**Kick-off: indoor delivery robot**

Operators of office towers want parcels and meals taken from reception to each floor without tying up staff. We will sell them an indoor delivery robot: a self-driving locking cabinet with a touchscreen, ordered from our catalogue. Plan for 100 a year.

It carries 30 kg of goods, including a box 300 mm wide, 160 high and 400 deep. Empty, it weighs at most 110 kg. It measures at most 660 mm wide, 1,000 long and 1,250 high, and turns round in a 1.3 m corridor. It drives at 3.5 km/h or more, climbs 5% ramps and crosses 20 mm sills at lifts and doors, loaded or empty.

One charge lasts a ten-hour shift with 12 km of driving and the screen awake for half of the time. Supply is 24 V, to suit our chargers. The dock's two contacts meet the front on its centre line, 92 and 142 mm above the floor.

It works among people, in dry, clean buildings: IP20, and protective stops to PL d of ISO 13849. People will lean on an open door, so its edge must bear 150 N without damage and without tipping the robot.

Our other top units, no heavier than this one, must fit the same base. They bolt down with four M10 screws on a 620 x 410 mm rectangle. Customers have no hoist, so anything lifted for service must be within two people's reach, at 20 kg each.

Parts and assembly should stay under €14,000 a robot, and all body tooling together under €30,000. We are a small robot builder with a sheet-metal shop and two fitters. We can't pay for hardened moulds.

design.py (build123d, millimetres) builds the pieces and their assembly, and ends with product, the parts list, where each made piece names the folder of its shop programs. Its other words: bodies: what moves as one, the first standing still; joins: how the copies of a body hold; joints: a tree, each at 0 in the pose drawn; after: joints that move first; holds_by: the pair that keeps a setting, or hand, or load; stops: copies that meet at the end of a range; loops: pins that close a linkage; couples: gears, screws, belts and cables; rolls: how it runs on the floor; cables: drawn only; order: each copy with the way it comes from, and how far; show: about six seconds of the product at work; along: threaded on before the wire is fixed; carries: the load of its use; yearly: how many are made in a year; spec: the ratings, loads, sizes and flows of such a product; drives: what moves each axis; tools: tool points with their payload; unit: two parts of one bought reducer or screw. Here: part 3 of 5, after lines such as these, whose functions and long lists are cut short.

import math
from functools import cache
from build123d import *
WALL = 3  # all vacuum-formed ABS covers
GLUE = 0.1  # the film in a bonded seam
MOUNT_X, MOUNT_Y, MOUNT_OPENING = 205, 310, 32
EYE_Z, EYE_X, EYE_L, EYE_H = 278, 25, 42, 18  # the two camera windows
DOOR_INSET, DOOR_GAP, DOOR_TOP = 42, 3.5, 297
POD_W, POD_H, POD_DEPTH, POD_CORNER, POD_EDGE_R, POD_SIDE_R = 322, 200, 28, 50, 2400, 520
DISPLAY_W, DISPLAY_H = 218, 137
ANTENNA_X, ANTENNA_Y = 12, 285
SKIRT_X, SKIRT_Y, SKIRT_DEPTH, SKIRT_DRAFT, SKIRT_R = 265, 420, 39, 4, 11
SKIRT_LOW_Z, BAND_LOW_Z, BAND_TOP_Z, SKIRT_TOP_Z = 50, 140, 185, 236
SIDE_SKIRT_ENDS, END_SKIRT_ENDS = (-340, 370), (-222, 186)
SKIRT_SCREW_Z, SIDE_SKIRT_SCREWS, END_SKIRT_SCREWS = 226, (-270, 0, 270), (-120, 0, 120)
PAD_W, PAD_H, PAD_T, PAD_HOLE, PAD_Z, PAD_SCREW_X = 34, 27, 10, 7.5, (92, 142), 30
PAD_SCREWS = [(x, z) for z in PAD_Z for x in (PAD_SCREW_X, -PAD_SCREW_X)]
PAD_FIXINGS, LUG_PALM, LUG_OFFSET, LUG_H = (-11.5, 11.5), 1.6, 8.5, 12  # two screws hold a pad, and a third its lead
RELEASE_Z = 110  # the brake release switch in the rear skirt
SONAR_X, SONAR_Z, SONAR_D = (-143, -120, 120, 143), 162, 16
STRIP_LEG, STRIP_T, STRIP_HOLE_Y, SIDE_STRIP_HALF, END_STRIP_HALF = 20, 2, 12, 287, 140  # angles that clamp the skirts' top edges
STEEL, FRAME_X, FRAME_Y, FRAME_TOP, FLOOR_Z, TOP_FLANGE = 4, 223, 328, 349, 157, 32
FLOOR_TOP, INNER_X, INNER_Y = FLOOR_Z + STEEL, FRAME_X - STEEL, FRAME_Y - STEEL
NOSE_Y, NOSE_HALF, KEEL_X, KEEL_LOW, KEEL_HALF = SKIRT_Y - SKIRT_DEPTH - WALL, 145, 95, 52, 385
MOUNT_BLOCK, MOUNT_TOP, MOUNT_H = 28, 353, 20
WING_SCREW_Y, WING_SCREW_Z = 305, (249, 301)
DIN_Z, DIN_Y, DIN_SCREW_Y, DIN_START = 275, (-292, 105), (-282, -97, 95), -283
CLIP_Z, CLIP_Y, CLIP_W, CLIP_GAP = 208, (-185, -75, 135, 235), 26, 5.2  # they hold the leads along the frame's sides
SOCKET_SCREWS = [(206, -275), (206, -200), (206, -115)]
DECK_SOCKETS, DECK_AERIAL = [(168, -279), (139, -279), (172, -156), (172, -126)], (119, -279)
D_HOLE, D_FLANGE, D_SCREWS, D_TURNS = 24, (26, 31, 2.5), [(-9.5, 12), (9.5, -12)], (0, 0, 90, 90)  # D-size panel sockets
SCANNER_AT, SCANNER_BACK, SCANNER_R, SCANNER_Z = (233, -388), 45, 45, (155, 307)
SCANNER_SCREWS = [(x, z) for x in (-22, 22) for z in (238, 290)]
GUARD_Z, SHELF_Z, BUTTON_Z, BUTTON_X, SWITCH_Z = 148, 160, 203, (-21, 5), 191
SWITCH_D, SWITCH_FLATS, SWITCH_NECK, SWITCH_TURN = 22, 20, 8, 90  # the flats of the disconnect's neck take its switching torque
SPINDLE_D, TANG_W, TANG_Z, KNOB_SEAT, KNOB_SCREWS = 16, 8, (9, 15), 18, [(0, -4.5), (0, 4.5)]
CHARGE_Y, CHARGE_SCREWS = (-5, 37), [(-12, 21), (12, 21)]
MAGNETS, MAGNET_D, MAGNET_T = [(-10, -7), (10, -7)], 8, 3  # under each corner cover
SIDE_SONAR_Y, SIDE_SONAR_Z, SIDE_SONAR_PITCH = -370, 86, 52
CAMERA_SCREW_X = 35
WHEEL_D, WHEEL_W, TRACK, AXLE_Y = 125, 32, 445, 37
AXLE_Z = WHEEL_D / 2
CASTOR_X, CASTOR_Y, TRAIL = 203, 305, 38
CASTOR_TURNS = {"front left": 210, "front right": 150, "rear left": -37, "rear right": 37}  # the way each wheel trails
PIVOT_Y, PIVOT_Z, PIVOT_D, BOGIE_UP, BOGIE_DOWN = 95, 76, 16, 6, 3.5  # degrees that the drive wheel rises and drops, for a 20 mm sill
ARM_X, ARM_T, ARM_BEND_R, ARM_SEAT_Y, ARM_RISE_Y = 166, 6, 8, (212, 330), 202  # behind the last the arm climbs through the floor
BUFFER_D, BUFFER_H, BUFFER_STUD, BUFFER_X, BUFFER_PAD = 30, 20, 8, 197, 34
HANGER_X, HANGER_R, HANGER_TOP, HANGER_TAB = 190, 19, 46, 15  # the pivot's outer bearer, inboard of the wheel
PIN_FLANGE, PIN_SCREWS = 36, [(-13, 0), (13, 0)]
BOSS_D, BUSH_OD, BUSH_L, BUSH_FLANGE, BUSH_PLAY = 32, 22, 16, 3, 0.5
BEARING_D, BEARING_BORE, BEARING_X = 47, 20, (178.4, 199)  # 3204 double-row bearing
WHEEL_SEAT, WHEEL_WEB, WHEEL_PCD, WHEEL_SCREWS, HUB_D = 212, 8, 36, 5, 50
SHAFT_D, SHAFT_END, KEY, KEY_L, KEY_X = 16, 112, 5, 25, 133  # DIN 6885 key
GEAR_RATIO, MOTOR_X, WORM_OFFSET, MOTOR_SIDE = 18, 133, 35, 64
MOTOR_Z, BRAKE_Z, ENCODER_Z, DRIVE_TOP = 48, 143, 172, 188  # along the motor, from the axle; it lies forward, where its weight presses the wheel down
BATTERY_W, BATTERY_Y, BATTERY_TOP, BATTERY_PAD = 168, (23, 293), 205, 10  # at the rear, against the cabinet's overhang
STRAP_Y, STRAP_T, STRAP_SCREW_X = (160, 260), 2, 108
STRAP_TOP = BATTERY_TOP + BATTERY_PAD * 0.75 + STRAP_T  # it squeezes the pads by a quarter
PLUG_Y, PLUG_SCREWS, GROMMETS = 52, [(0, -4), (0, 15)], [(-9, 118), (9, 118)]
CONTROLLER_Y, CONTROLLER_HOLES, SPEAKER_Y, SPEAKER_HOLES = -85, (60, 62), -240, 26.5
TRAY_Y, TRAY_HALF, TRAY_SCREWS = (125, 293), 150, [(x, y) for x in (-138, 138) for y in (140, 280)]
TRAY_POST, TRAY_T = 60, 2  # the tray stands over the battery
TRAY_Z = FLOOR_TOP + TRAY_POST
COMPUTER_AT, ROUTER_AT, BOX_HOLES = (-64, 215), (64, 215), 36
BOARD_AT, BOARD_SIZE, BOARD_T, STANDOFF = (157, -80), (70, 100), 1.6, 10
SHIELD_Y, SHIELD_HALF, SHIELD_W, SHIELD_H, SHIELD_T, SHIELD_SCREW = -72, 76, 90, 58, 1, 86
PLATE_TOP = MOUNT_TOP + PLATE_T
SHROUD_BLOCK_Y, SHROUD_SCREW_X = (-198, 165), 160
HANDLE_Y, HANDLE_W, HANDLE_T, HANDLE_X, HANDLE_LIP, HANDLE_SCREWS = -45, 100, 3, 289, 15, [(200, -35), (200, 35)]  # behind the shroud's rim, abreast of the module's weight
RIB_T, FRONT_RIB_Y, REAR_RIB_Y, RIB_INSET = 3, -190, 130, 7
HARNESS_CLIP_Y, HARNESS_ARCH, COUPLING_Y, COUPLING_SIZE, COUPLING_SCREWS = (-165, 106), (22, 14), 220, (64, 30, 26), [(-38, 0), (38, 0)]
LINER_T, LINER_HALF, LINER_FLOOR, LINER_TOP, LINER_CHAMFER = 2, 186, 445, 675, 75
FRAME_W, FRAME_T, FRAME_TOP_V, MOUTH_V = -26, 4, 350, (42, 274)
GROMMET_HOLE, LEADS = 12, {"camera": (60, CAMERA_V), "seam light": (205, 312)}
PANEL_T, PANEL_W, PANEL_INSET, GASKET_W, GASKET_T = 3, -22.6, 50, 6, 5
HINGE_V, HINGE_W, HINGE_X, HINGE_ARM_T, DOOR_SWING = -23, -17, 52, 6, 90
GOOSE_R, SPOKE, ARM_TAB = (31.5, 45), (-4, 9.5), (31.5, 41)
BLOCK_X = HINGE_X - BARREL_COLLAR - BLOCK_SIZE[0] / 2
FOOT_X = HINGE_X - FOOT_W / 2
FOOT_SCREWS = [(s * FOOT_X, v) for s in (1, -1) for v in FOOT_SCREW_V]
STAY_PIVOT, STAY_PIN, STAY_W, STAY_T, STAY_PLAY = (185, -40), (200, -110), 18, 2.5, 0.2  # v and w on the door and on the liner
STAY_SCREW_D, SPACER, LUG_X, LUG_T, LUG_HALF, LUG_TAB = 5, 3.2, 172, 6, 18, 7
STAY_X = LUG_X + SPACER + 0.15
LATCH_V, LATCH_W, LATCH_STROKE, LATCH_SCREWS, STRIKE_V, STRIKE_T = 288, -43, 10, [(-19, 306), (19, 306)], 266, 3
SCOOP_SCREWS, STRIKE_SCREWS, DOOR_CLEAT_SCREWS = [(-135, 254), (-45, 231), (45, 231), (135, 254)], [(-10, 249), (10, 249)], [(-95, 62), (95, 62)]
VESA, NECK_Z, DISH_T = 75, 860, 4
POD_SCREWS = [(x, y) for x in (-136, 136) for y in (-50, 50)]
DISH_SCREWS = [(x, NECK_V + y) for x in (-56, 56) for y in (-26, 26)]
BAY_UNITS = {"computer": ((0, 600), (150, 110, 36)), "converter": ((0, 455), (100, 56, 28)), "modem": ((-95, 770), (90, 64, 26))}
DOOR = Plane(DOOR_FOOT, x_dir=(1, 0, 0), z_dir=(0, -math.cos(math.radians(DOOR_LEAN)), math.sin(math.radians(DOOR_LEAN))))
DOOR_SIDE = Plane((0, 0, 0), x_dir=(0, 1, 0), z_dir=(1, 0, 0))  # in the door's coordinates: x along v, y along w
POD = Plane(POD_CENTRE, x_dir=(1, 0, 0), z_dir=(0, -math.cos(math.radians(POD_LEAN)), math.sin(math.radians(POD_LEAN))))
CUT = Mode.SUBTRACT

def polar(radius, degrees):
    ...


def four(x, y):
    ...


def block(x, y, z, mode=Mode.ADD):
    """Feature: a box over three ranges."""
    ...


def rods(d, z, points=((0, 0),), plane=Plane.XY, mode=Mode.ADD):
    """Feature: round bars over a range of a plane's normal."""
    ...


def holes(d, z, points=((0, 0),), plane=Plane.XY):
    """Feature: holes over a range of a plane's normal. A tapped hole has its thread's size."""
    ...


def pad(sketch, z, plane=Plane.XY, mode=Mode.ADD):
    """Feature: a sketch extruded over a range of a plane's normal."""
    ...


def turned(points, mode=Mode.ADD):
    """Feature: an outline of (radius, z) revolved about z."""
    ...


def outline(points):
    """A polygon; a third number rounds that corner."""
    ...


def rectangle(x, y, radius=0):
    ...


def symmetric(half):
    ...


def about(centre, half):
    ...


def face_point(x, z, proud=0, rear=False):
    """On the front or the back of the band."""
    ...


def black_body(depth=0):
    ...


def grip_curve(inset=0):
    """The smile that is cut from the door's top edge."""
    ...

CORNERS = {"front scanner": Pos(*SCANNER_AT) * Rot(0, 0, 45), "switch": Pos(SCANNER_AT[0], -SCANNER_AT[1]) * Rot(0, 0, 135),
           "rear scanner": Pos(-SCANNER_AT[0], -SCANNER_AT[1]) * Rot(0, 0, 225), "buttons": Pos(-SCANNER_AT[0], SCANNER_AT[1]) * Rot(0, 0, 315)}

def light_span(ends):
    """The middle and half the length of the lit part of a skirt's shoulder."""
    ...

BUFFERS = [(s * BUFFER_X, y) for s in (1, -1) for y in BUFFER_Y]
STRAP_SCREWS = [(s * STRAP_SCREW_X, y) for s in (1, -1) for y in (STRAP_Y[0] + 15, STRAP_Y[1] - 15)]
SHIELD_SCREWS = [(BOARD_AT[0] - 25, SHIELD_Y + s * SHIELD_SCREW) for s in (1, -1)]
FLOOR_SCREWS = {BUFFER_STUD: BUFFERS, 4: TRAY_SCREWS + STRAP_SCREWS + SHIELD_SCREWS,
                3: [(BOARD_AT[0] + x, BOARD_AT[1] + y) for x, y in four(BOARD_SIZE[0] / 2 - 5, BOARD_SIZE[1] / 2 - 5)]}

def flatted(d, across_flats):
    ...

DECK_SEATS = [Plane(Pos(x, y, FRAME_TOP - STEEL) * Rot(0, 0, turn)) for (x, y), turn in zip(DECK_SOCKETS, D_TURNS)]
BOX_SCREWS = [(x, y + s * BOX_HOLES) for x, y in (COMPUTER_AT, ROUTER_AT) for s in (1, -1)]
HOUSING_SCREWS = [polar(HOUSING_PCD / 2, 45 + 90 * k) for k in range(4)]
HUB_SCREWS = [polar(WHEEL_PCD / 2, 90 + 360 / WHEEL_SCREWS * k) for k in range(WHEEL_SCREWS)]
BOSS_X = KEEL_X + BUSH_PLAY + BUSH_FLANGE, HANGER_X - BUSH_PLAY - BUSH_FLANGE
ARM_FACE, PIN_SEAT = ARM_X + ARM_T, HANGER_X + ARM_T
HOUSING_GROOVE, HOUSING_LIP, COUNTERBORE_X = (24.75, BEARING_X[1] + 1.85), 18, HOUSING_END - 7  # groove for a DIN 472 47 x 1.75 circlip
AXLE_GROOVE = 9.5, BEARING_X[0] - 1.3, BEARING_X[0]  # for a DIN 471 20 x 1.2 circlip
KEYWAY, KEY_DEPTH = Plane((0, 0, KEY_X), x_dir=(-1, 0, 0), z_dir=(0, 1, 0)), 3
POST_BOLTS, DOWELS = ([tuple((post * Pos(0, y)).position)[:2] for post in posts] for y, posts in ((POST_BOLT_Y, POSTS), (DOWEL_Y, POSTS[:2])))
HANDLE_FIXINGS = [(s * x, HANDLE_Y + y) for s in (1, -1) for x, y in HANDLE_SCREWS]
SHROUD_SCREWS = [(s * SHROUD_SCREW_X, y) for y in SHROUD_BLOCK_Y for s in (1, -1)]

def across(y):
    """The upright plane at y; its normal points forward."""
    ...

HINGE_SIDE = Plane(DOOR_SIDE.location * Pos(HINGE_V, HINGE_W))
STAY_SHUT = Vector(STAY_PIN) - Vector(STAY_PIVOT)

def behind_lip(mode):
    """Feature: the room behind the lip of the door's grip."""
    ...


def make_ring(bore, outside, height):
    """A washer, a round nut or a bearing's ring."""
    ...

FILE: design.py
def make_ring_terminal():
    with BuildPart() as lug:
        pad(rectangle((-4, 4), (-4, LUG_OFFSET + 3), 3.5), (0, LUG_PALM))
        rods(4.6, (0, LUG_H), [(0, LUG_OFFSET)])
        holes(4.3, (0, LUG_PALM))
    return lug.part


def make_bore_circlip():
    """DIN 472 47 x 1.75, as it sits in its groove."""
    groove = 2 * HOUSING_GROOVE[0]
    with BuildPart() as clip:
        add(make_ring(groove - 8.8, groove, 1.75))
        block(about(0, 4.4), (-groove, 0), (0, 1.75), CUT)
    return clip.part


def make_axle_circlip():
    """DIN 471 20 x 1.2, as it sits in its groove."""
    inner, width, lug, gap = AXLE_GROOVE[0], 2.6, 4, 3.6
    with BuildPart() as clip:
        with BuildSketch() as ring:
            with Locations((0, 0.2 * width)):
                Circle(inner + 0.8 * width)
            add(rectangle(about(0, gap / 2 + lug), (-2 * inner, -0.6 * inner)))
            Circle(inner + lug, mode=Mode.INTERSECT)
            Circle(inner, mode=CUT)
            add(rectangle(about(0, gap / 2), (-2 * inner, 0)), mode=CUT)
            fillet(ring.vertices(), 0.15 * width)
        extrude(amount=1.2)
        holes(2, (0, 1.2), [(s * (gap + lug) / 2, -10.85) for s in (1, -1)])
    return clip.part


def make_pivot_bush():
    with BuildPart() as bush:
        rods(BUSH_OD + 0.04, (BUSH_FLANGE - BUSH_L, 0))  # r7
        rods(BUSH_OD + 2 * BUSH_FLANGE, (0, BUSH_FLANGE))
        holes(PIVOT_D, (-BUSH_L, BUSH_FLANGE))
    return bush.part


def make_key():
    with BuildPart() as key:
        with BuildSketch():
            SlotOverall(KEY_L, KEY)
        extrude(amount=KEY)
        chamfer(key.edges().filter_by(Axis.Z, reverse=True), 0.3)
    return key.part


def make_buffer():
    with BuildPart() as buffer:
        rods(BUFFER_D, (-BUFFER_H, 0))
        rods(BUFFER_STUD, (0, 10))
    return buffer.part


def make_grommet(sheet, lip, bead, closed=False):
    r = GROMMET_HOLE / 2
    with BuildPart() as grommet:
        turned([(r - 2, lip), (r + 2, lip), (r + 2, 0), (r, 0), (r, -sheet), (r + bead, -sheet), (r + bead, -sheet - lip), (r - 2, -sheet - lip)])
        if closed:
            rods(2 * r, (lip - 0.8, lip))
    return grommet.part


# ---------------------------------------------------------------- bought: wheels and drives

TREAD_T, CASTOR_NECK = 10, (128, 147)
GEARBOX_HALF = ARM_X - MOTOR_X


def make_castor_head():
    with BuildPart() as head:
        turned([(0, CASTOR_NECK[0] + 4), (12, CASTOR_NECK[0] + 4), (12, CASTOR_NECK[0] + 8), (8, CASTOR_NECK[0] + 8), (8, CASTOR_NECK[1]), (24, CASTOR_NECK[1]), (24, FLOOR_Z - 3), (21, FLOOR_Z),
                (6, FLOOR_Z), (6, FLOOR_Z + 22), (5, FLOOR_Z + 23), (0, FLOOR_Z + 23)])
    return head.part


def make_castor_fork():
    """It trails toward +x. Two discs cover the sides of the wheel."""
    inner, low, high = WHEEL_W / 2 - 2, *CASTOR_NECK
    axle = Plane((TRAIL, 0, AXLE_Z), x_dir=(1, 0, 0), z_dir=(0, -1, 0))
    with BuildPart() as fork:
        pad(outline([(-TRAIL - 17, low + 6 - AXLE_Z), (-TRAIL - 17, 48, 30), (-20, -22, 17), (24, -8, 17), (4, 46, 30), (-TRAIL + 17, low + 6 - AXLE_Z)]), about(0, inner + 9), axle)
        fillet(fork.edges().filter_by(Axis.Y, reverse=True), 3)
        block((-40, 80), about(0, WHEEL_W / 2 + 1.5), (0, low), CUT)
        for s in (1, -1):
            revolve(Plane((TRAIL, 0, AXLE_Z)) * outline([(0, s * (inner + 0.5)), (51, s * (inner + 0.5)), (51, s * (inner + 3)), (44, s * (inner + 5)), (0, s * (inner + 6))]), Axis(axle.origin, (0, 1, 0)))
        rods(8, about(0, inner + 1), plane=axle)
        rods(46, (low, high - 0.1))
        turned([(0, low + 3.9), (12.1, low + 3.9), (12.1, low + 8.1), (8.1, low + 8.1), (8.1, high), (0, high)], CUT)
    return fork.part


def make_castor_wheel():
    r, half = WHEEL_D / 2, WHEEL_W / 2
    with BuildPart() as wheel:
        turned([(4.05, 2 - half), (r - TREAD_T, 2 - half), (r - TREAD_T, -half), (r, -half, 8), (r, half, 8), (r - TREAD_T, half), (r - TREAD_T, half - 2), (4.05, half - 2)])
    return wheel.part


def make_wheel_hub():
    r, (inner, outer), face = WHEEL_D / 2 - TREAD_T, about(TRACK / 2, WHEEL_W / 2), WHEEL_SEAT + WHEEL_WEB
    with BuildPart() as hub:
        turned([(10, WHEEL_SEAT), (r - 7, WHEEL_SEAT), (r - 6, inner), (r, inner), (r, outer), (r - 6, outer), (r - 8, face), (10, face)])
        holes(5.5, (WHEEL_SEAT, face), HUB_SCREWS)
    return hub.part


def make_drive_tyre():
    r, (inner, outer) = WHEEL_D / 2, about(TRACK / 2, WHEEL_W / 2)
    with BuildPart() as tyre:
        turned([(r - TREAD_T, inner), (r, inner, 4), (r, outer, 4), (r - TREAD_T, outer)])
    return tyre.part


def make_gearbox_case():
    """The gearmotor's origin is the middle of its hollow output. It bolts on by either face."""
    with BuildPart() as case:
        pad(outline([(-40, -38.5, 16), (WORM_OFFSET + 14, -38.5, 16), (WORM_OFFSET + MOTOR_SIDE / 2, 10, 20), (WORM_OFFSET + MOTOR_SIDE / 2, MOTOR_Z), (0, MOTOR_Z), (-40, 38.5, 16)]), about(0, GEARBOX_HALF), Plane.YZ)
        holes(30.1, about(0, GEARBOX_HALF), plane=Plane.YZ)
        holes(56, (-9.1, 9.1), plane=Plane.YZ)
        holes(15.1, (-24.1, MOTOR_Z), [(0, WORM_OFFSET)])
        for s in (1, -1):
            holes(6, (s * (GEARBOX_HALF - 14), s * GEARBOX_HALF), HOUSING_SCREWS, Plane.YZ)
    return case.part


def make_gearbox_output():
    with BuildPart() as output:
        rods(30, about(0, GEARBOX_HALF))
        rods(54, (-9, 9))
        holes(SHAFT_D, about(0, GEARBOX_HALF))
        block(about(0, KEY / 2), (0, SHAFT_D / 2 + 2.3), about(0, GEARBOX_HALF), CUT)
    return output.part


def make_motor_rotor():
    """With the gearbox's worm and the brake's hub on its shaft; z = 0 is abreast of the axle."""
    with BuildPart() as rotor:
        rods(15, (-24, MOTOR_Z + 14))
        rods(31, (MOTOR_Z + 14, BRAKE_Z - 14))
        rods(10, (BRAKE_Z - 14, ENCODER_Z + 8))
    return rotor.part


def make_motor_stator():
    with BuildPart() as stator:
        pad(rectangle(about(0, MOTOR_SIDE / 2), about(0, MOTOR_SIDE / 2), 9), (MOTOR_Z, BRAKE_Z))
        holes(15.1, (MOTOR_Z, MOTOR_Z + 14))
        holes(32, (MOTOR_Z + 13.9, BRAKE_Z - 13.9))
        holes(10.1, (BRAKE_Z - 14, BRAKE_Z))
    return stator.part


def make_brake():
    with BuildPart() as brake:
        rods(MOTOR_SIDE - 4, (BRAKE_Z, ENCODER_Z))
        holes(10.1, (BRAKE_Z, ENCODER_Z))
    return brake.part


def make_encoder():
    with BuildPart() as encoder:
        turned([(0, ENCODER_Z + 9), (5.5, ENCODER_Z + 9), (5.5, ENCODER_Z), (22, ENCODER_Z), (22, DRIVE_TOP, 3), (0, DRIVE_TOP)])
    return encoder.part


# ---------------------------------------------------------------- bought: sensors

CAMERA_DEPTH, HOOD_Z = 24, 215


def make_scanner_housing():
    with BuildPart() as housing:
        rods(2 * SCANNER_R - 2, (HOOD_Z, SCANNER_Z[1]))
        pad(rectangle(about(0, SCANNER_R - 1), (0, SCANNER_BACK), 0), (HOOD_Z, SCANNER_Z[1]))
        chamfer(housing.faces().sort_by(Axis.Z)[-1].edges(), 4)
        holes(5, (-SCANNER_BACK, 10 - SCANNER_BACK), SCANNER_SCREWS, Plane.XZ)
    return housing.part


def make_scanner_hood():
    """It hangs head down; the beam leaves the cone 200 above the floor."""
    low = SCANNER_Z[0]
    with BuildPart() as hood:
        turned([(0, low), (SCANNER_R - 1, low, 2), (SCANNER_R - 1, low + 17), (SCANNER_R - 3, low + 18), (SCANNER_R - 12, HOOD_Z - 8), (SCANNER_R - 3, HOOD_Z - 6), (SCANNER_R - 3, HOOD_Z), (0, HOOD_Z)])
    return hood.part


def make_depth_camera():
    with BuildPart() as camera:
        with BuildSketch():
            SlotOverall(90, 25)
        extrude(amount=CAMERA_DEPTH)
        fillet(camera.faces().sort_by(Axis.Z)[-1].edges(), 1.5)
        lenses = [(x, 0) for x in (-33, -14, 14, 33)]
        holes(11, (CAMERA_DEPTH - 2, CAMERA_DEPTH), lenses)
        rods(6, (CAMERA_DEPTH - 2, CAMERA_DEPTH - 0.5), lenses)
        holes(3, (0, 5), [(s * CAMERA_SCREW_X, 0) for s in (1, -1)])
    return camera.part


def make_sonar():
    with BuildPart() as sonar:
        turned([(0, -20), (SONAR_D / 2, -20), (SONAR_D / 2, 0), (9.5, 0), (9.5, 1.5, 0.6), (6.5, 1.5), (6.5, -3), (0, -3)])
    return sonar.part


def make_sonar_face():
    with BuildPart() as face:
        rods(13, (-3, 0.5))
    return face.part


def make_side_sonar():
    with BuildPart() as sonar:
        pad(rectangle((-10, 10), about(0, SIDE_SONAR_PITCH / 2 + 5), 3), (0, 3))
        for s in (1, -1):
            rods(SONAR_D, (3, 13), [(0, s * 11.5)])
            holes(SONAR_D - 3, (11, 13), [(0, s * 11.5)])
            holes(3.4, (0, 3), [(0, s * SIDE_SONAR_PITCH / 2)])
    return sonar.part


def make_aerial(length):
    with BuildPart() as aerial:
        turned([(0, -10), (3, -10), (3, 0), (6, 0), (6, 22), (4.2, 30), (3.3, length, 2.5), (0, length)])
    return aerial.part


# ---------------------------------------------------------------- bought: supply and controls

DIN_HALF, SOCKET_Z, PLUG_TOP, COUPLING_HOOD = 41, FRAME_TOP - STEEL, 25, 40
# On the left rail and on the right one, from the front: name, width, depth. Each row is pushed tight between two end clamps.
END_CLAMP = "End clamp", 9.5, 36

DIN_GEAR = {1: [END_CLAMP, ("Main breaker", 17.5, 68), *[("Breaker", 17.5, 68)] * 2, ("Charge breaker", 17.5, 68), ("Latching relay", 35, 68), ("Base converter", 52.5, 58),
                *[("Charge diode", 17.5, 58)] * 2, ("Solid-state relay", 22.5, 68), *[("Terminal block", 27, 52)] * 2, ("Pack fuse", 27, 68), ("Brake fuse", 17.5, 68), ("Brake relay", 27, 68), END_CLAMP],
            -1: [END_CLAMP, ("Safety controller", 67.5, 100), *[("Contactor", 55, 90)] * 2, ("Precharge relay", 22.5, 68), ("Audio amplifier", 35, 58), END_CLAMP]}
DIN_SIZES = {name: size for rail_gear in DIN_GEAR.values() for name, *size in rail_gear}
COMPUTER_SIZE, ROUTER_SIZE, CONTROLLER_SIZE = (116, 112, 40), (113, 89, 28), (140, 140, 25)


def make_din_unit(name):
    """Its foot clips on an EN 60715 rail, whose back lies on x = 0."""
    width, depth = DIN_SIZES[name]
    half = [(-7.5, 17.5), (-6.5, 17.5), (-6.5, 17), (-5, 17.5), (-3, 18), (-3, DIN_HALF), (20 - depth, DIN_HALF), (20 - depth, 22.5), (-depth, 22.5)]
    with BuildPart() as unit:
        pad(outline([*half, *[(x, -z) for x, z in half[::-1]]]), about(0, width / 2), Plane.XZ)
        if "reaker" in name:
            block((-depth - 7, -depth), about(0, 5), (2, 9))
    return unit.part


def make_end_clamp():
    """It slides onto the end of an EN 60715 rail, whose back lies on x = 0; its two screws then draw its jaws tight on the lips."""
    _, width, depth = END_CLAMP
    half = [(-7.5, 17.5), (-6.5, 17.5), (-6.5, 17), (-5, 17.5), (-3, 18), (-3, 25), (12 - depth, 25), (-depth, 18)]
    with BuildPart() as clamp:
        pad(outline([*half, *[(x, -z) for x, z in half[::-1]]]), about(0, width / 2), Plane.XZ)
        holes(6.5, (-depth, 12 - depth), [(0, -12), (0, 12)], Plane.YZ)
        rods(5.5, (9 - depth, 12 - depth), [(0, -12), (0, 12)], Plane.YZ)
    return clamp.part


def make_battery():
    """Its leads and its plug are on its own lid, and come out with it."""
    with BuildPart() as battery:
        pad(rectangle(about(0, BATTERY_W / 2), BATTERY_Y, 6), (KEEL_LOW + STEEL, BATTERY_TOP))
        fillet(battery.faces().sort_by(Axis.Z)[-1].edges(), 2)
        rods(14, (BATTERY_TOP, BATTERY_TOP + 2), GROMMETS)
        holes(3, (BATTERY_TOP - 9, BATTERY_TOP), [(x, PLUG_Y - y) for x, y in PLUG_SCREWS])
    return battery.part


def make_battery_plug():
    with BuildPart() as plug:
        pad(rectangle((-18, 18), (-26, 10), 3), (0, 16))
        pad(rectangle((-16, 16), (10, 24)), (0, 16))
        for y in (-22, -17, -12):
            block((-19, 19), about(y, 1), (0, 17))
        holes(3.4, (0, 17), PLUG_SCREWS)
        holes(6, (13, 17), PLUG_SCREWS)
    return plug.part


def make_harness_plug():
    with BuildPart() as plug:
        pad(rectangle((-16, 16), (24, 34)), (0, 16))
        pad(rectangle((-18, 18), (34, 62), 3), (0, 16))
    return plug.part


def make_charge_socket():
    with BuildPart() as socket:
        pad(rectangle((-18, 18), CHARGE_Y, 2), (SHELF_Z - 16, SHELF_Z))
        holes(3.4, (SHELF_Z - 16, SHELF_Z), CHARGE_SCREWS)
        holes(9, (-CHARGE_Y[0] - 14, -CHARGE_Y[0]), [(s * 8, SHELF_Z - 8) for s in (1, -1)], Plane.XZ)
    return socket.part


def make_switch_body():
    """Panel devices have the panel's front on z = 0. Its contacts, its detent and its two stops are inside."""
    with BuildPart() as body:
        rods(34, (-24, -STEEL))
        pad(flatted(SWITCH_D, SWITCH_FLATS), (-STEEL, SWITCH_NECK))
        holes(SPINDLE_D + 0.1, (-12, SWITCH_NECK))
        holes(24.1, (-16.05, -9.95))
    return body.part


def make_switch_spindle():
    with BuildPart() as spindle:
        rods(24, (-16, -10))
        rods(SPINDLE_D, (-10, TANG_Z[0]))
        pad(flatted(SPINDLE_D, TANG_W), TANG_Z)
        holes(3, (TANG_Z[1] - 7, TANG_Z[1]), KNOB_SCREWS)
    return spindle.part


def make_switch_knob():
    """It sits on the spindle's flats, clear of the panel and its nut. Its tab points down when the battery is on."""
    with BuildPart() as knob:
        turned([(15, 1), (23, 1), (23, 14, 5), (0, 16), (0, TANG_Z[0]), (15, TANG_Z[0])])
        holes(9, (5, 16), [polar(25, 22.5 + 45 * k) for k in range(8)])
        pad(rectangle((-6, 6), (-21, 21), 4), (12, 26))
        pad(rectangle((-5, 5), (-26, -20), 1.5), (5, 9))
        pad(flatted(SPINDLE_D + 0.1, TANG_W + 0.1), TANG_Z, mode=CUT)
        holes(3.4, (TANG_Z[1], KNOB_SEAT), KNOB_SCREWS)
        holes(6.5, (KNOB_SEAT, 26), KNOB_SCREWS)
    return knob.part


def make_push_button(barrel, depth):
    with BuildPart() as button:
        turned([(0, -depth), (barrel / 2, -depth), (barrel / 2, 0), (barrel / 2 + 2, 0), (barrel / 2 + 2, 2, 0.8), (barrel / 2 - 1, 2), (barrel / 2 - 1, 1), (barrel / 2 - 1.5, 1), (barrel / 2 - 1.5, 2.3), (0, 2.8)])
    return button.part


def make_key_switch():
    with BuildPart() as switch:
        turned([(0, -28), (9.5, -28), (9.5, 0), (11.5, 0), (11.5, 2), (9, 4), (0, 4)])
        block((-0.8, 0.8), (-4, 4), (-6, 4), CUT)
    return switch.part


def make_stop_button():
    with BuildPart() as button:
        turned([(0, -47), (11, -47), (11, 0), (14.75, 0), (14.75, 11), (9, 11), (9, 20), (20, 20), (20, 35, 5), (0, 39)])
    return button.part


def make_deck_socket():
    w, l, t = D_FLANGE
    with BuildPart() as socket:
        pad(rectangle(about(0, w / 2), about(0, l / 2), 3.5), (0, t))
        rods(D_HOLE - 0.4, (-20, 0))
        turned([(0, t), (8, t), (8, -4), (8.5, -4), (8.5, -7), (8, -7), (8, -12), (0, -12)], CUT)
        pad(rectangle((-3.5, 3.5), (11.5, 14.5), 1), (t, t + 5))  # the latch's release tab
        holes(3.4, (0, t), D_SCREWS)
    return socket.part


def make_deck_plug():
    """It is pushed straight down until it latches. Its lead leaves toward -x."""
    with BuildPart() as plug:
        turned([(0, -11), (7.4, -11), (7.95, -10), (7.95, -6.5), (8.35, -4.05), (7.95, -4.05), (7.95, D_FLANGE[2]), (10, D_FLANGE[2]), (10, PLUG_TOP, 4), (0, PLUG_TOP)])
        rods(11, (-13, -5), [(0, PLUG_TOP - 6)], Plane.YZ)
    return plug.part


def make_cabinet_socket():
    """The deck's five leads enter its front."""
    w, l, h = COUPLING_SIZE
    with BuildPart() as socket:
        pad(rectangle(about(0, w / 2), about(0, l / 2), 4), (0, h))
        pad(rectangle(about(0, w / 2 + 12), (-8, 8), 3), (0, 3))
        pad(rectangle(about(0, w / 2 - 4), about(0, l / 2 - 4), 2), (h - 14, h), mode=CUT)
        block(about(0, w / 2 - 3.5), (-4, 4), (h - 9, h - 6), CUT)
        block((10, 13), (-l / 2, 6 - l / 2), (h - 14, h))  # key
        holes(4.5, (0, 3), COUPLING_SCREWS)
    return socket.part


def make_cabinet_plug():
    w, l, h = COUPLING_SIZE
    with BuildPart() as plug:
        pad(rectangle(about(0, w / 2), about(0, l / 2), 4), (h, h + COUPLING_HOOD))
        pad(rectangle(about(0, w / 2 - 4.05), about(0, l / 2 - 4.05), 2), (h - 13, h))
        pad(symmetric([(w / 2 - 4.05, h - 8.5), (w / 2 - 3.65, h - 6.05)]), (-3, 3), Plane.XZ)
        block((9.8, 13.2), (-l / 2, 6.2 - l / 2), (h - 14, h), CUT)
    return plug.part


def make_aerial_socket():
    with BuildPart() as socket:
        turned([(0, -12), (3, -12), (3, 0), (4.5, 0), (4.5, 2), (3.2, 2), (3.2, 10), (0, 10)])
    return socket.part


def make_motor_controller():
    w, l, h = CONTROLLER_SIZE
    with BuildPart() as controller:
        pad(rectangle(about(0, w / 2), about(0, l / 2), 4), (0, 3))
        pad(rectangle(about(0, w / 2 - 16), about(0, l / 2 - 2), 4), (3, h))
        holes(4.5, (0, 3), four(*CONTROLLER_HOLES))
    return controller.part


def make_speaker():
    """It sounds toward -z."""
    with BuildPart() as speaker:
        pad(rectangle((-33, 33), (-33, 33), 6), (0, 2))
        turned([(0, 2), (30.5, 2), (21, 19), (22.5, 19), (22.5, 33), (0, 33)])
        turned([(0, 0), (29, 0), (9, 14), (0, 12)], CUT)
        holes(3.6, (0, 2), four(SPEAKER_HOLES, SPEAKER_HOLES))
    return speaker.part


def case(size):
    """Feature: an electronics box on z = 0, with cooling grooves in its lid."""
    w, l, h = size
    pad(rectangle(about(0, w / 2), about(0, l / 2), 6), (0, h))
    for k in range(-3, 4):
        block(about(k * w / 9, 2), about(0, l / 2 - 10), (h - 2, h), CUT)


def make_tray_unit(size):
    with BuildPart() as unit:
        case(size)
        holes(3, (0, 6), [(0, s * BOX_HOLES) for s in (1, -1)])
    return unit.part


def make_bay_unit(name):
    size = BAY_UNITS[name][1]
    with BuildPart() as unit:
        case(size)
        pad(rectangle(about(0, size[0] / 2 + 11), (-10, 10), 3), (0, 3))
        holes(3.4, (0, 3), [(s * (size[0] / 2 + 6), 0) for s in (1, -1)])
    return unit.part


def make_earth_pad():
    with BuildPart() as earth:
        pad(rectangle((-15, 15), (-15, 15), 3), (-1, 0))
        rods(6, (-7, -1))
    return earth.part


# ---------------------------------------------------------------- bought: lights, screen and latch

BOLT, BOLT_TIP, LATCH_BACK = 10, STRIKE_V - 4, -92


def make_light_strip(ends):
    with BuildPart() as strip:
        block(about(0, light_span(ends)[1] - 4), (6, 16), (1.2, 3.2))
    return strip.part


def make_seam_light():
    """An edge-lit blade in the gap over the door, in the door's coordinates."""
    with BuildPart() as blade:
        block((-212, 212), (DOOR_TOP + 1.2, DOOR_TOP + 2.8), (FRAME_W, 15))
        add(black_body(1).moved(DOOR.location.inverse()), mode=Mode.INTERSECT)
    return blade.part


def make_grip_light():
    """It lies along the edge of the lip."""
    with BuildPart() as strip:
        pad(grip_curve(GLUE) - grip_curve(2.4), (-10, 15))
        block((-200, 200), (0, DOOR_TOP - 1), (-20, 20), Mode.INTERSECT)
        add(black_body(1).moved(DOOR.location.inverse()), mode=Mode.INTERSECT)
        behind_lip(CUT)
    return strip.part


def make_display_glass():
    with BuildPart() as glass:
        block(about(0, DISPLAY_W / 2), about(0, DISPLAY_H / 2), (-3, 0))
    return glass.part


def make_display_body():
    with BuildPart() as body:
        pad(rectangle(about(0, DISPLAY_W / 2 + 8), about(0, DISPLAY_H / 2 + 8), 2), (-10, -3))
        block((-50, 50), (-45, 15), (-18, -10))
    return body.part


def make_latch_case():
    """In the door's coordinates. A gearmotor on its back lifts the sprung bolt by an eccentric, and is braked at each dead centre, where the spring can't turn it."""
    back, ear = FRAME_W - FRAME_T, LATCH_SCREWS[1]
    with BuildPart() as latch:
        block((-14, 14), (LATCH_V, LATCH_V + 54), (2 * LATCH_W - back, back))
        pad(rectangle((-14, 14), (LATCH_V + 16, LATCH_V + 54), 4), (LATCH_BACK, 2 * LATCH_W - back))
        pad(rectangle((10, 22), (LATCH_V + 30, LATCH_V + 50), 1.5), (LATCH_BACK + 4, 2 * LATCH_W - back))  # the two cam switches
        pad(rectangle(about(0, ear[0] + 5), about(ear[1], 6), 2), (back - 3, back))
        block(about(0, BOLT / 2 + 0.1), (LATCH_V, LATCH_V + 4), about(LATCH_W, BOLT / 2 + 0.1), CUT)
        block(about(0, 7.1), (LATCH_V + 4, LATCH_V + 34 + LATCH_STROKE), about(LATCH_W, 7.1), CUT)
        holes(3.4, (back - 3, back), LATCH_SCREWS)
    return latch.part


def make_latch_bolt():
    """Bevelled toward the door, which slams shut."""
    low, high = about(LATCH_W, BOLT / 2)
    with BuildPart() as bolt:
        pad(outline([(BOLT_TIP, low), (LATCH_V + 4, low), (LATCH_V + 4, high), (BOLT_TIP + 9, high), (BOLT_TIP, low + 1)]), about(0, BOLT / 2), Plane.YZ)
        block((-7, 7), (LATCH_V + 4, LATCH_V + 34), about(LATCH_W, 7))
    return bolt.part


# ---------------------------------------------------------------- where each copy goes, in the order of assembly

PLACES, BODIES, JOINS = {}, {"chassis": []}, []
HERE, ABOUT_TURN = Location(), Rot(0, 0, 180)
ABOVE, BELOW, AHEAD, BEHIND = Vector(0, 0, 1), Vector(0, 0, -1), Vector(0, -1, 0), Vector(0, 1, 0)
SIDES = {"left": 1, "right": -1}


def place(piece, *locations, body="chassis"):
    """Notes where further copies of a piece stand, and gives their names."""
    known = PLACES.setdefault(piece, [])
    names = [f"{piece}-{len(known) + k + 1}" for k in range(len(locations))]
    known += locations
    BODIES.setdefault(body, []).extend(names)
    return names


def put(copies, way=None, travel=40, **joined):
    """A step. way: a direction, or a list of moves from the place outward. joined: by which kind of join the copies hold on which others."""
    for kind, others in joined.items():
        JOINS.extend([copy, other, kind] for copy in copies for other in others)
    if isinstance(way, list):
        return {"put": copies, "path": [list(move) for move in way]}
    return {"put": copies, **({"from": [round(v, 5) for v in way], "travel": travel} if way is not None else {})}


def group(name, steps, way, travel=40):
    return [{"group": name, "steps": steps}, put([f"@{name}"], way, travel)]


def spots(plane, points, z=0):
    return [plane.location * Pos(x, y, z) for x, y in points]


def fasten(piece, plane, points=((0, 0),), z=0, body="chassis", travel=25, then=(), **joined):
    """Screws, nuts or washers that come down a plane's normal and seat at the height z. then: their further way out."""
    return put(place(piece, *spots(plane, points, z), body=body), [plane.z_dir * travel, *then] if then else plane.z_dir, travel, **joined)


def behind(plane, z=0):
    """The plane at a height, seen from its back. Its y stays and its x is reversed."""
    return Plane(plane.location * Pos(0, 0, z) * Rot(0, 180, 0))


def sideways(s, y=0, z=0, x=0):
    """The plane whose normal points out of a side."""
    return Plane((s * x, y, z), x_dir=(0, s, 0), z_dir=(s, 0, 0))


def back(points):
    return [(-x, y) for x, y in points]


def frame_steps():
    floor = place("Floor", HERE)
    sides = place("Left frame side", HERE) + place("Right frame side", HERE)
    ends = place("Frame front", HERE) + place("Frame end", ABOUT_TURN)
    blocks = place("Mount block", *spots(Plane.XY, four(MOUNT_X, MOUNT_Y), MOUNT_TOP))
    JOINS.extend([copy, other, "weld"] for k, copy in enumerate(blocks) for other in (sides[k in (1, 2)], ends[k < 2]))
    return [put(floor), put(place("Keel", HERE), BELOW, weld=floor), *[put([side], (s, 0, 0), weld=floor) for side, s in zip(sides, SIDES.values())],
            put(ends, ABOVE, 220, weld=floor + sides), put(blocks, ABOVE),
            put(place("Pivot hanger", *[sideways(s, PIVOT_Y, PIVOT_Z, HANGER_X).location for s in SIDES.values()]), BELOW, weld=floor),
            put(place("Rubber buffer", *spots(Plane.XY, BUFFERS, FLOOR_Z)), BELOW, 20),
            *[put(place("Cable clip", *[sideways(-s, y, CLIP_Z, -INNER_X).location * Rot(0, 0, 90) for y in CLIP_Y]), [(-40 * s, 0, 0), ABOVE * 180], glue=[side]) for side, s in zip(sides, SIDES.values())]]


CASTORS = {f"{end} {side}": (s * CASTOR_X, k * CASTOR_Y) for end, k in (("front", -1), ("rear", 1)) for side, s in SIDES.items()}


def castor_steps(name, body, seat):
    turn = Pos(*CASTORS[name]) * Rot(0, 0, CASTOR_TURNS[name])
    unit = (place("Castor head", Pos(*CASTORS[name]), body=body) + place("Castor fork", turn, body=f"{name} fork")
            + place("Castor wheel", turn * Pos(TRAIL, 0, AXLE_Z) * Rot(90, 0, 0), body=f"{name} castor wheel"))
    return [put(unit, BELOW), fasten("Castor nut", Plane.XY, [CASTORS[name]], FLOOR_Z + seat, body, 22)]


def bogie_steps(side, s):
    bogie, wheel, out = f"{side} bogie", f"{side} wheel", Vector(s, 0, 0)
    axle, pivot, gearbox = sideways(s, AXLE_Y, AXLE_Z), sideways(s, PIVOT_Y, PIVOT_Z), Pos(s * MOTOR_X, AXLE_Y, AXLE_Z) * Rot(90, 0, 0)
    motor = gearbox * Pos(0, WORM_OFFSET)
    arm, boss = place(f"{side.title()} bogie arm", HERE, body=bogie), place("Pivot boss", pivot.location, body=bogie)
    housing, shaft = place("Bearing housing", axle.location, body=bogie), place("Wheel axle", axle.location, body=wheel)
    outer, inner = (place(f"Bearing {ring} ring", *spots(axle, [(0, 0)], BEARING_X[0]), body=body) for ring, body in (("outer", bogie), ("inner", wheel)))
    gearmotor = (place("Gearbox case", gearbox, body=bogie) + place("Gearbox output", axle.location * Pos(0, 0, MOTOR_X), body=wheel)
                 + place("Motor rotor", motor, body=f"{side} rotor") + [copy for piece in ("Motor stator", "Brake", "Encoder") for copy in place(piece, motor, body=bogie)])
    JOINS.extend([[*housing, *outer, "press"], [*shaft, *inner, "press"]])
    hub = [put(housing), put(outer + inner, out), fasten("Bore circlip", axle, z=BEARING_X[1], body=bogie, snap=housing), put(shaft, out, 100),
           fasten("Axle circlip", behind(axle, BEARING_X[0]), body=wheel, travel=75, snap=shaft),
           put(place("Key", axle.location * KEYWAY.location * Pos(0, 0, SHAFT_D / 2 - KEY_DEPTH) * Rot(0, 0, 90), body=wheel), ABOVE, 10, press=shaft)]
    steps = [put(arm), put(boss, out, 70, weld=arm),
             *[put(place("Pivot bush", end.location, body=bogie), end.z_dir, 20, press=boss) for end in (behind(pivot, BOSS_X[0]), pivot.offset(BOSS_X[1]))],
             *group(f"{side} hub", hub, out, 70), put(gearmotor, -out, 70), fasten("Cap screw M6x40", axle, HOUSING_SCREWS, COUNTERBORE_X, bogie, 50),
             *castor_steps(f"rear {side}", bogie, ARM_T)]
    # The skirt stays on for a wheel change: each of the wheel's screws in turn comes below its edge, and the jacked-up wheel drops out behind it.
    return [*group(bogie, steps, BELOW, 220), put(place("Pivot pin", pivot.location), out, 150), fasten("Button screw M4x8", pivot, PIN_SCREWS, PIN_SEAT + STEEL),
            put(place("Wheel hub", axle.location, body=wheel) + place("Drive tyre", axle.location, body=wheel), out),
            fasten("Wheel ring", axle, z=WHEEL_SEAT + WHEEL_WEB, body=wheel), fasten("Cap screw M5x20", axle, HUB_SCREWS, WHEEL_SEAT + WHEEL_WEB + STEEL, wheel),
            *castor_steps(f"front {side}", "chassis", STEEL)]


def board_steps(piece, plane, points, centre, way):
    return [fasten("Standoff", plane, points), put(place(piece, plane.location * Pos(*centre, STANDOFF)), way), fasten("Button screw M3x6", plane, points, STANDOFF + BOARD_T)]


DIN_PLACES = {}  # name of a copy: side and y


def control_steps():
    keel, floor, middle = Plane.XY.offset(KEEL_LOW + STEEL), Plane.XY.offset(FLOOR_TOP), sum(STRAP_Y) / 2
    posts, tray_top, plug = Plane.XY.offset(TRAY_Z), Plane.XY.offset(TRAY_Z + TRAY_T), Pos(0, PLUG_Y, BATTERY_TOP) * ABOUT_TURN
    past_flange = [(0, 0, 30), (-20, 0, 0), (0, 0, 200)]
    tray = [put(place("Tray", posts.location)), put(place("Computer", *spots(tray_top, [COMPUTER_AT])) + place("Router", *spots(tray_top, [ROUTER_AT])), ABOVE),
            fasten("Button screw M3x6", behind(posts), BOX_SCREWS)]
    lid = place("Battery strap", Pos(0, middle, FLOOR_TOP) * Rot(0, 0, 90))
    strap = [put(lid), put(place("Battery pad", *spots(Plane.XY, [(50, middle), (-50, middle)], STRAP_TOP - STRAP_T - BATTERY_PAD)), BELOW, 20, glue=lid)]
    pack = [put(place("Battery", HERE)), put(place("Battery plug", plug) + place("Harness plug", plug), ABOVE),
            fasten("Cap screw M3x20", Plane(plug), PLUG_SCREWS, 13, travel=30)]
    steps = [put(place("Motor controller", *spots(keel, [(0, CONTROLLER_Y)])) + place("Loudspeaker", *spots(keel, [(0, SPEAKER_Y)])), ABOVE, 320),
             fasten("Button screw M4x8", Plane(keel.location * Pos(0, CONTROLLER_Y)), four(*CONTROLLER_HOLES), 3),
             fasten("Button screw M3x6", Plane(keel.location * Pos(0, SPEAKER_Y)), four(SPEAKER_HOLES, SPEAKER_HOLES), 2),
             *group("battery", pack, ABOVE, 320), *group("battery strap", strap, ABOVE, 220), fasten("Button screw M4x6", floor, STRAP_SCREWS, STRAP_T),
             fasten("Tray post", floor, TRAY_SCREWS), *group("tray", tray, ABOVE, 220), fasten("Button screw M4x6", tray_top, TRAY_SCREWS),
             *board_steps("Interface board", floor, FLOOR_SCREWS[3], BOARD_AT, past_flange), put(place("Shield", *spots(floor, [(BOARD_AT[0], SHIELD_Y)])), past_flange),
             fasten("Button screw M4x6", floor, SHIELD_SCREWS, SHIELD_T)]
    top, clipped = Plane.XY.offset(SOCKET_Z), []
    for s, gear in DIN_GEAR.items():
        seat, y = Pos(s * INNER_X, 0, DIN_Z) * Rot(0, 90 - 90 * s, 0), DIN_START
        din_rail = place("DIN rail", seat)
        steps += [put(din_rail, [(-60 * s, 0, 0), (0, 0, 120)]),
                  fasten("Button screw M4x6", sideways(-s, z=DIN_Z, x=1 - INNER_X), [(-s * k, 0) for k in DIN_SCREW_Y], travel=60, then=[(0, 0, 120)])]
        for name, width, _ in gear:
            unit = place(name, Pos(0, y + width / 2) * seat)
            DIN_PLACES[unit[0]] = s, y + width / 2
            inward, off_end = (-115 if s > 0 else 60, 0, 0), BEHIND * (DIN_Y[0] - y - width - 2 if y == DIN_START else DIN_Y[1] - y + 2)
            clipped.append(put(unit, [off_end, inward, -off_end, ABOVE * 150], clamp=din_rail) if name == "End clamp" else put(unit, [inward, ABOVE * 150], snap=din_rail))
            y += width
    sockets = [put(place("Socket plate", HERE)), *[step for seat in DECK_SEATS for step in (fasten("Deck socket", seat), fasten("Button screw M3x6", seat, D_SCREWS, D_FLANGE[2]))],
               fasten("Aerial socket", top, [DECK_AERIAL]), fasten("Thin nut M6", behind(top, -STEEL), back([DECK_AERIAL]))]
    return [*steps, *group("sockets", sockets, [(0, 0, -2), (-50, 0, 0), (0, 0, 60)]), fasten("Countersunk screw M3x8", Plane.XY, SOCKET_SCREWS, FRAME_TOP), *clipped]


def corner_panel(name):
    """The outer face of a corner's bracket."""
    return Plane(CORNERS[name] * Plane.XZ.offset(-SCANNER_BACK).location)


DISCONNECT = Plane(corner_panel("switch").location * Pos(0, SWITCH_Z))


def corner_steps():
    steps = []
    for name, corner in CORNERS.items():
        face, shelf = corner_panel(name), Plane(corner * Pos(0, 0, SHELF_Z))
        if "scanner" in name:
            parts = [put(place("Scanner bracket", corner)), put(place("Scanner housing", corner) + place("Scanner hood", corner), face.z_dir, 100),
                     fasten("Button screw M5x10", behind(face, -STEEL), SCANNER_SCREWS)]
        elif name == "buttons":
            holes_at = [(-x, BUTTON_Z) for x in BUTTON_X]
            parts = [put(place("Button bracket", corner)), fasten("Power button", face, holes_at[:1], travel=30), fasten("Reset button", face, holes_at[1:], travel=30),
                     fasten("Ring nut M19", behind(face, -STEEL), back(holes_at))]
        else:
            switch = place("Battery switch", DISCONNECT.location) + place("Battery switch spindle", DISCONNECT.location, body="disconnect")
            parts = [put(place("Switch bracket", corner)), put(switch, -face.z_dir), fasten("Ring nut M22", DISCONNECT), fasten("Battery switch knob", DISCONNECT, body="disconnect"),
                     fasten("Button screw M3x8", DISCONNECT, KNOB_SCREWS, KNOB_SEAT, "disconnect"),
                     put(place("Charge socket", corner), BELOW), fasten("Cap screw M3x20", behind(shelf, -16), CHARGE_SCREWS)]
        s, k = (math.copysign(1, v) for v in tuple(corner.position)[:2])
        steps += [*group(f"{name} corner", parts, Vector(s, k, 0).normalized(), 80), fasten("Button screw M4x8", sideways(s, k * WING_SCREW_Y, x=FRAME_X + STEEL), [(0, z) for z in WING_SCREW_Z])]
    nose, keel = across(-NOSE_Y), sideways(1, SIDE_SONAR_Y, SIDE_SONAR_Z + 8, KEEL_X)
    return [put(place("Depth camera", *spots(nose, [(0, EYE_Z)])), AHEAD), fasten("Button screw M3x8", behind(nose, -STEEL), [(s * CAMERA_SCREW_X, EYE_Z) for s in (1, -1)]),
            put(place("Side sonar", keel.location), keel.z_dir, 15), fasten("Button screw M3x6", keel, [(0, s * SIDE_SONAR_PITCH / 2) for s in (1, -1)], 3, travel=10), *steps]


SKIRTS = {"left": sideways(1, x=SKIRT_X), "right": sideways(-1, x=SKIRT_X), "front": across(-SKIRT_Y), "rear": behind(across(SKIRT_Y))}


def light_seat(name):
    """On a skirt's shoulder, in the middle of its length."""
    ends = SIDE_SKIRT_ENDS if name in SIDES else END_SKIRT_ENDS
    return SKIRTS[name].location * Pos(light_span(ends)[0], BAND_TOP_Z + GLUE, -SKIRT_DEPTH + GLUE) * Rot(SKIRT_DRAFT, 0, 0) * Plane((0, 0, 0), x_dir=(-1, 0, 0), z_dir=(0, 1, 0)).location


def skirt_steps():
    steps = []
    for name, plane in SKIRTS.items():
        kind, screws = ("Side", SIDE_SKIRT_SCREWS) if name in SIDES else ("End", END_SKIRT_SCREWS)
        shell, lens = place(f"{kind if name in SIDES else name.title()} skirt", plane.location), place(f"{kind} diffuser", light_seat(name))
        parts = [put(shell), put(lens, ABOVE, 20, glue=shell), put(place(f"{kind} light strip", light_seat(name)), plane.x_dir, 720, glue=lens)]
        if name == "front":
            sonars, pads = [(x, SONAR_Z) for x in SONAR_X], [(0, z) for z in PAD_Z]
            holder = [put(place("Pad holder", plane.location)), put(place("Charging pad", *spots(behind(plane, 2), pads)), AHEAD),
                      fasten("Button screw M4x10", behind(plane, -13), [(x, z) for x in PAD_FIXINGS for z in PAD_Z]), fasten("Ring terminal", behind(plane, 2 - PAD_T), pads),
                      fasten("Spring washer", behind(plane, 2 - PAD_T), pads, LUG_PALM), fasten("Terminal screw", behind(plane, 2 - PAD_T), pads, LUG_PALM + 0.9)]
            parts += [*group("charging pads", holder, BEHIND, 40), fasten("Tapping screw 2.9x13", plane, PAD_SCREWS),
                      put(place("Sonar", *spots(plane, sonars)) + place("Sonar face", *spots(plane, sonars)), AHEAD), fasten("Ring nut M16", behind(plane, -WALL), sonars)]
        if name == "rear":
            parts += [fasten("Brake release switch", plane, [(0, RELEASE_Z)], travel=35), fasten("Ring nut M19", behind(plane, -WALL), [(0, RELEASE_Z)], travel=30)]
        steps += [*group(f"{name} skirt", parts, plane.z_dir, 80), put(place(f"{kind} strip", plane.location * Pos(0, SKIRT_SCREW_Z - STRIP_HOLE_Y, -SKIRT_DEPTH)), plane.z_dir),
                  fasten("Button screw M4x10", plane, [(x, SKIRT_SCREW_Z) for x in screws], STRIP_T - SKIRT_DEPTH)]
    for turn, name, bracket in ((HERE, "buttons", "Button bracket-1"), (ABOUT_TURN, "switch", "Switch bracket-1")):
        cover, magnets = place("Corner cover", turn), place("Magnet", *spots(Plane(CORNERS[name]), MAGNETS, SHELF_Z + STEEL))
        JOINS.extend([magnet, bracket, "magnet"] for magnet in magnets)
        steps += group(f"{name} cover", [put(cover), put(magnets, BELOW, glue=cover)], corner_panel(name).z_dir, 60)
    return steps


EARTH_AT, PLUG_TURNS = (-150, 200, FRAME_TOP), (-60, -60, -40, 0)
COUPLING = Plane((0, COUPLING_Y, PLATE_TOP))


def deck_steps():
    cover, plugs = place("Top cover", HERE), place("Deck plug", *[Pos(x, y, SOCKET_Z) * Rot(0, 0, turn) for (x, y), turn in zip(DECK_SOCKETS, PLUG_TURNS)])
    JOINS.extend([*cover, other, "rests"] for other in ("Left frame side-1", "Right frame side-1", "Frame front-1", "Frame end-1"))
    JOINS.extend([plug, f"Deck socket-{k}", "snap"] for k, plug in enumerate(plugs, 1))
    # The deck plugs and the cabinet's socket are one harness, which stays on the module and is plugged in while that hangs 300 over the deck.
    return [*group("top cover", [put(cover), put(place("Earth pad", Pos(EARTH_AT)), BELOW, glue=cover)], ABOVE, 160), put(plugs, ABOVE)]


def plate_steps():
    plate, shroud = place("Adapter plate", HERE), place("Shroud", HERE)
    blocks = place("Shroud block", *[Pos(0, y) * turn for y in SHROUD_BLOCK_Y for turn in (HERE, ABOUT_TURN)])
    return [put(plate), fasten("Dowel", Plane.XY, DOWELS, MOUNT_TOP, press=plate), fasten("Cable clip", Plane.XY, [(0, y) for y in HARNESS_CLIP_Y], PLATE_TOP, glue=plate),
            fasten("Cabinet socket", COUPLING), fasten("Button screw M4x10", COUPLING, COUPLING_SCREWS, 3),
            put(place("Lifting handle", *[Pos(0, HANDLE_Y) * turn for turn in (HERE, ABOUT_TURN)]), ABOVE, 170), fasten("Button screw M5x12", Plane.XY, HANDLE_FIXINGS, PLATE_TOP + HANDLE_T),
            *group("shroud", [put(shroud), put(blocks, BELOW, glue=shroud), put(place("Camera recess", HERE), BEHIND, glue=shroud)], ABOVE, 180),
            fasten("Flange screw M4x10", Plane.XY, SHROUD_SCREWS, PLATE_TOP + 5)]


def stay_seat(point, x, s):
    """The plane across a stay's screw, x from the middle; its normal points along s."""
    plane = Plane(DOOR.location * DOOR_SIDE.location * Pos(*point, x))
    return plane if s > 0 else behind(plane)


PIVOT_SEATS = [stay_seat(STAY_PIVOT, s * LUG_X, s) for s in SIDES.values()]
PIN_SEATS = [stay_seat(STAY_PIN, s * (LINER_HALF - LUG_T), -s) for s in SIDES.values()]


def stay_steps():
    """The stays go on their pins through the open mouth."""
    steps, turn = [], Rot(0, 0, math.degrees(math.atan2(STAY_SHUT.Y, STAY_SHUT.X)))
    for (side, s), pin in zip(SIDES.items(), PIN_SEATS):
        stay = place("Door stay", stay_seat(STAY_PIVOT, s * (STAY_X + STAY_T / 2) - STAY_T / 2, 1).location * turn, body=f"{side} stay")
        steps += [put(stay, [(-40 * s, 0, 0), AHEAD * 450]), fasten("Stay screw", pin, travel=40, then=[AHEAD * 200])]
    return steps


HINGE = Plane(DOOR.location * HINGE_SIDE.location)
TIES = [Pos(sum(SPOKE) / 2, -20), Pos(*polar(sum(GOOSE_R) / 2, -30)) * Rot(0, 0, -30)]  # on the left arm's spoke and on its bow


def door_steps():
    at, inside = DOOR.location, behind(DOOR, PANEL_W)
    sheet, skin, scoop = (place(piece, at, body="door") for piece in ("Door panel", "Door", "Grip scoop"))
    arms = place("Hinge arm", *[HINGE.offset(x).location for x in (HINGE_X, -HINGE_X - HINGE_ARM_T)], body="door")
    feet = place("Hinge foot", *[at * Pos(s * FOOT_X, 0) for s in SIDES.values()], body="door")
    face = [put(skin), put(scoop, -DOOR.z_dir, glue=skin), put(place("Door cleat", at, body="door"), -DOOR.z_dir, glue=skin), put(place("Grip light", at, body="door"), DOOR.y_dir, 50, glue=scoop)]
    steps = [put(sheet), *[step for (side, s), arm, foot in zip(SIDES.items(), arms, feet)
                           for step in group(f"{side} hinge arm", [put([arm]), put([foot], (-s, 0, 0), weld=[arm])], -DOOR.y_dir, 60)],
             fasten("Button screw M4x8", inside, FOOT_SCREWS, body="door"), put(place("Stay lug", *[seat.location for seat in PIVOT_SEATS], body="door"), -DOOR.z_dir, weld=sheet)]
    for (side, s), arm, seat in zip(SIDES.items(), arms, (HINGE.offset(HINGE_X), behind(HINGE, -HINGE_X))):
        housing, barrel, shaft = place("Hinge block", at * Pos(s * BLOCK_X, 0)), place("Hinge barrel", seat.location), place("Hinge shaft", seat.location, body="door")
        JOINS.extend([[*barrel, *housing, "press"], [*shaft, arm, "press"]])
        steps += group(f"{side} hinge", [put(housing), put(barrel + shaft, seat.z_dir, 30)], [seat.z_dir * -8, -DOOR.y_dir * 40])
    ties = [{**put(place("Cable tie", HINGE.offset(HINGE_X).location * tie, body="door"), tie=arms[:1]), "in_place": "tied"} for tie in TIES]
    return [*steps, *ties, *group("door face", face, DOOR.z_dir, 40), put(place("Strike", at, body="door"), -DOOR.z_dir),
            fasten("Tapping screw 2.9x13", inside, SCOOP_SCREWS + DOOR_CLEAT_SCREWS, body="door"), fasten("Button screw M3x6", inside, STRIKE_SCREWS, STRIKE_T, "door"),
            *[fasten("Stay spacer", seat, body="door") for seat in PIVOT_SEATS]]

def pod_steps():
    at = POD.location
    rim, mask, body = place("Screen rim", at), place("Screen mask", at), place("Display body", at)
    JOINS.append([*mask, *body, "glue"])
    stand = [put(place("Screen neck", at)), put(place("Screen back", at), POD.z_dir), fasten("Tapping screw 2.9x13", POD, DISH_SCREWS, DISH_T - POD_DEPTH)]
    return [put(rim), put(mask, POD.z_dir, glue=rim), put(body + place("Display glass", at), -POD.z_dir), *group("screen stand", stand, -POD.z_dir),
            fasten("Tapping screw 2.9x13", behind(POD, -21), POD_SCREWS)]


def tail_seat(z):
    """On the middle line of the rear panel."""
    point = face_point(0, z, 0, True)
    return Plane(point, x_dir=(-1, 0, 0), z_dir=(face_point(0, z + 1, 0, True) - face_point(0, z - 1, 0, True)).cross(Vector(1, 0, 0)))


BAY = behind(across(REAR_RIB_Y + RIB_T))
AERIALS = {"Long aerial": (-ANTENNA_X, 136), "Short aerial": (ANTENNA_X, 111)}
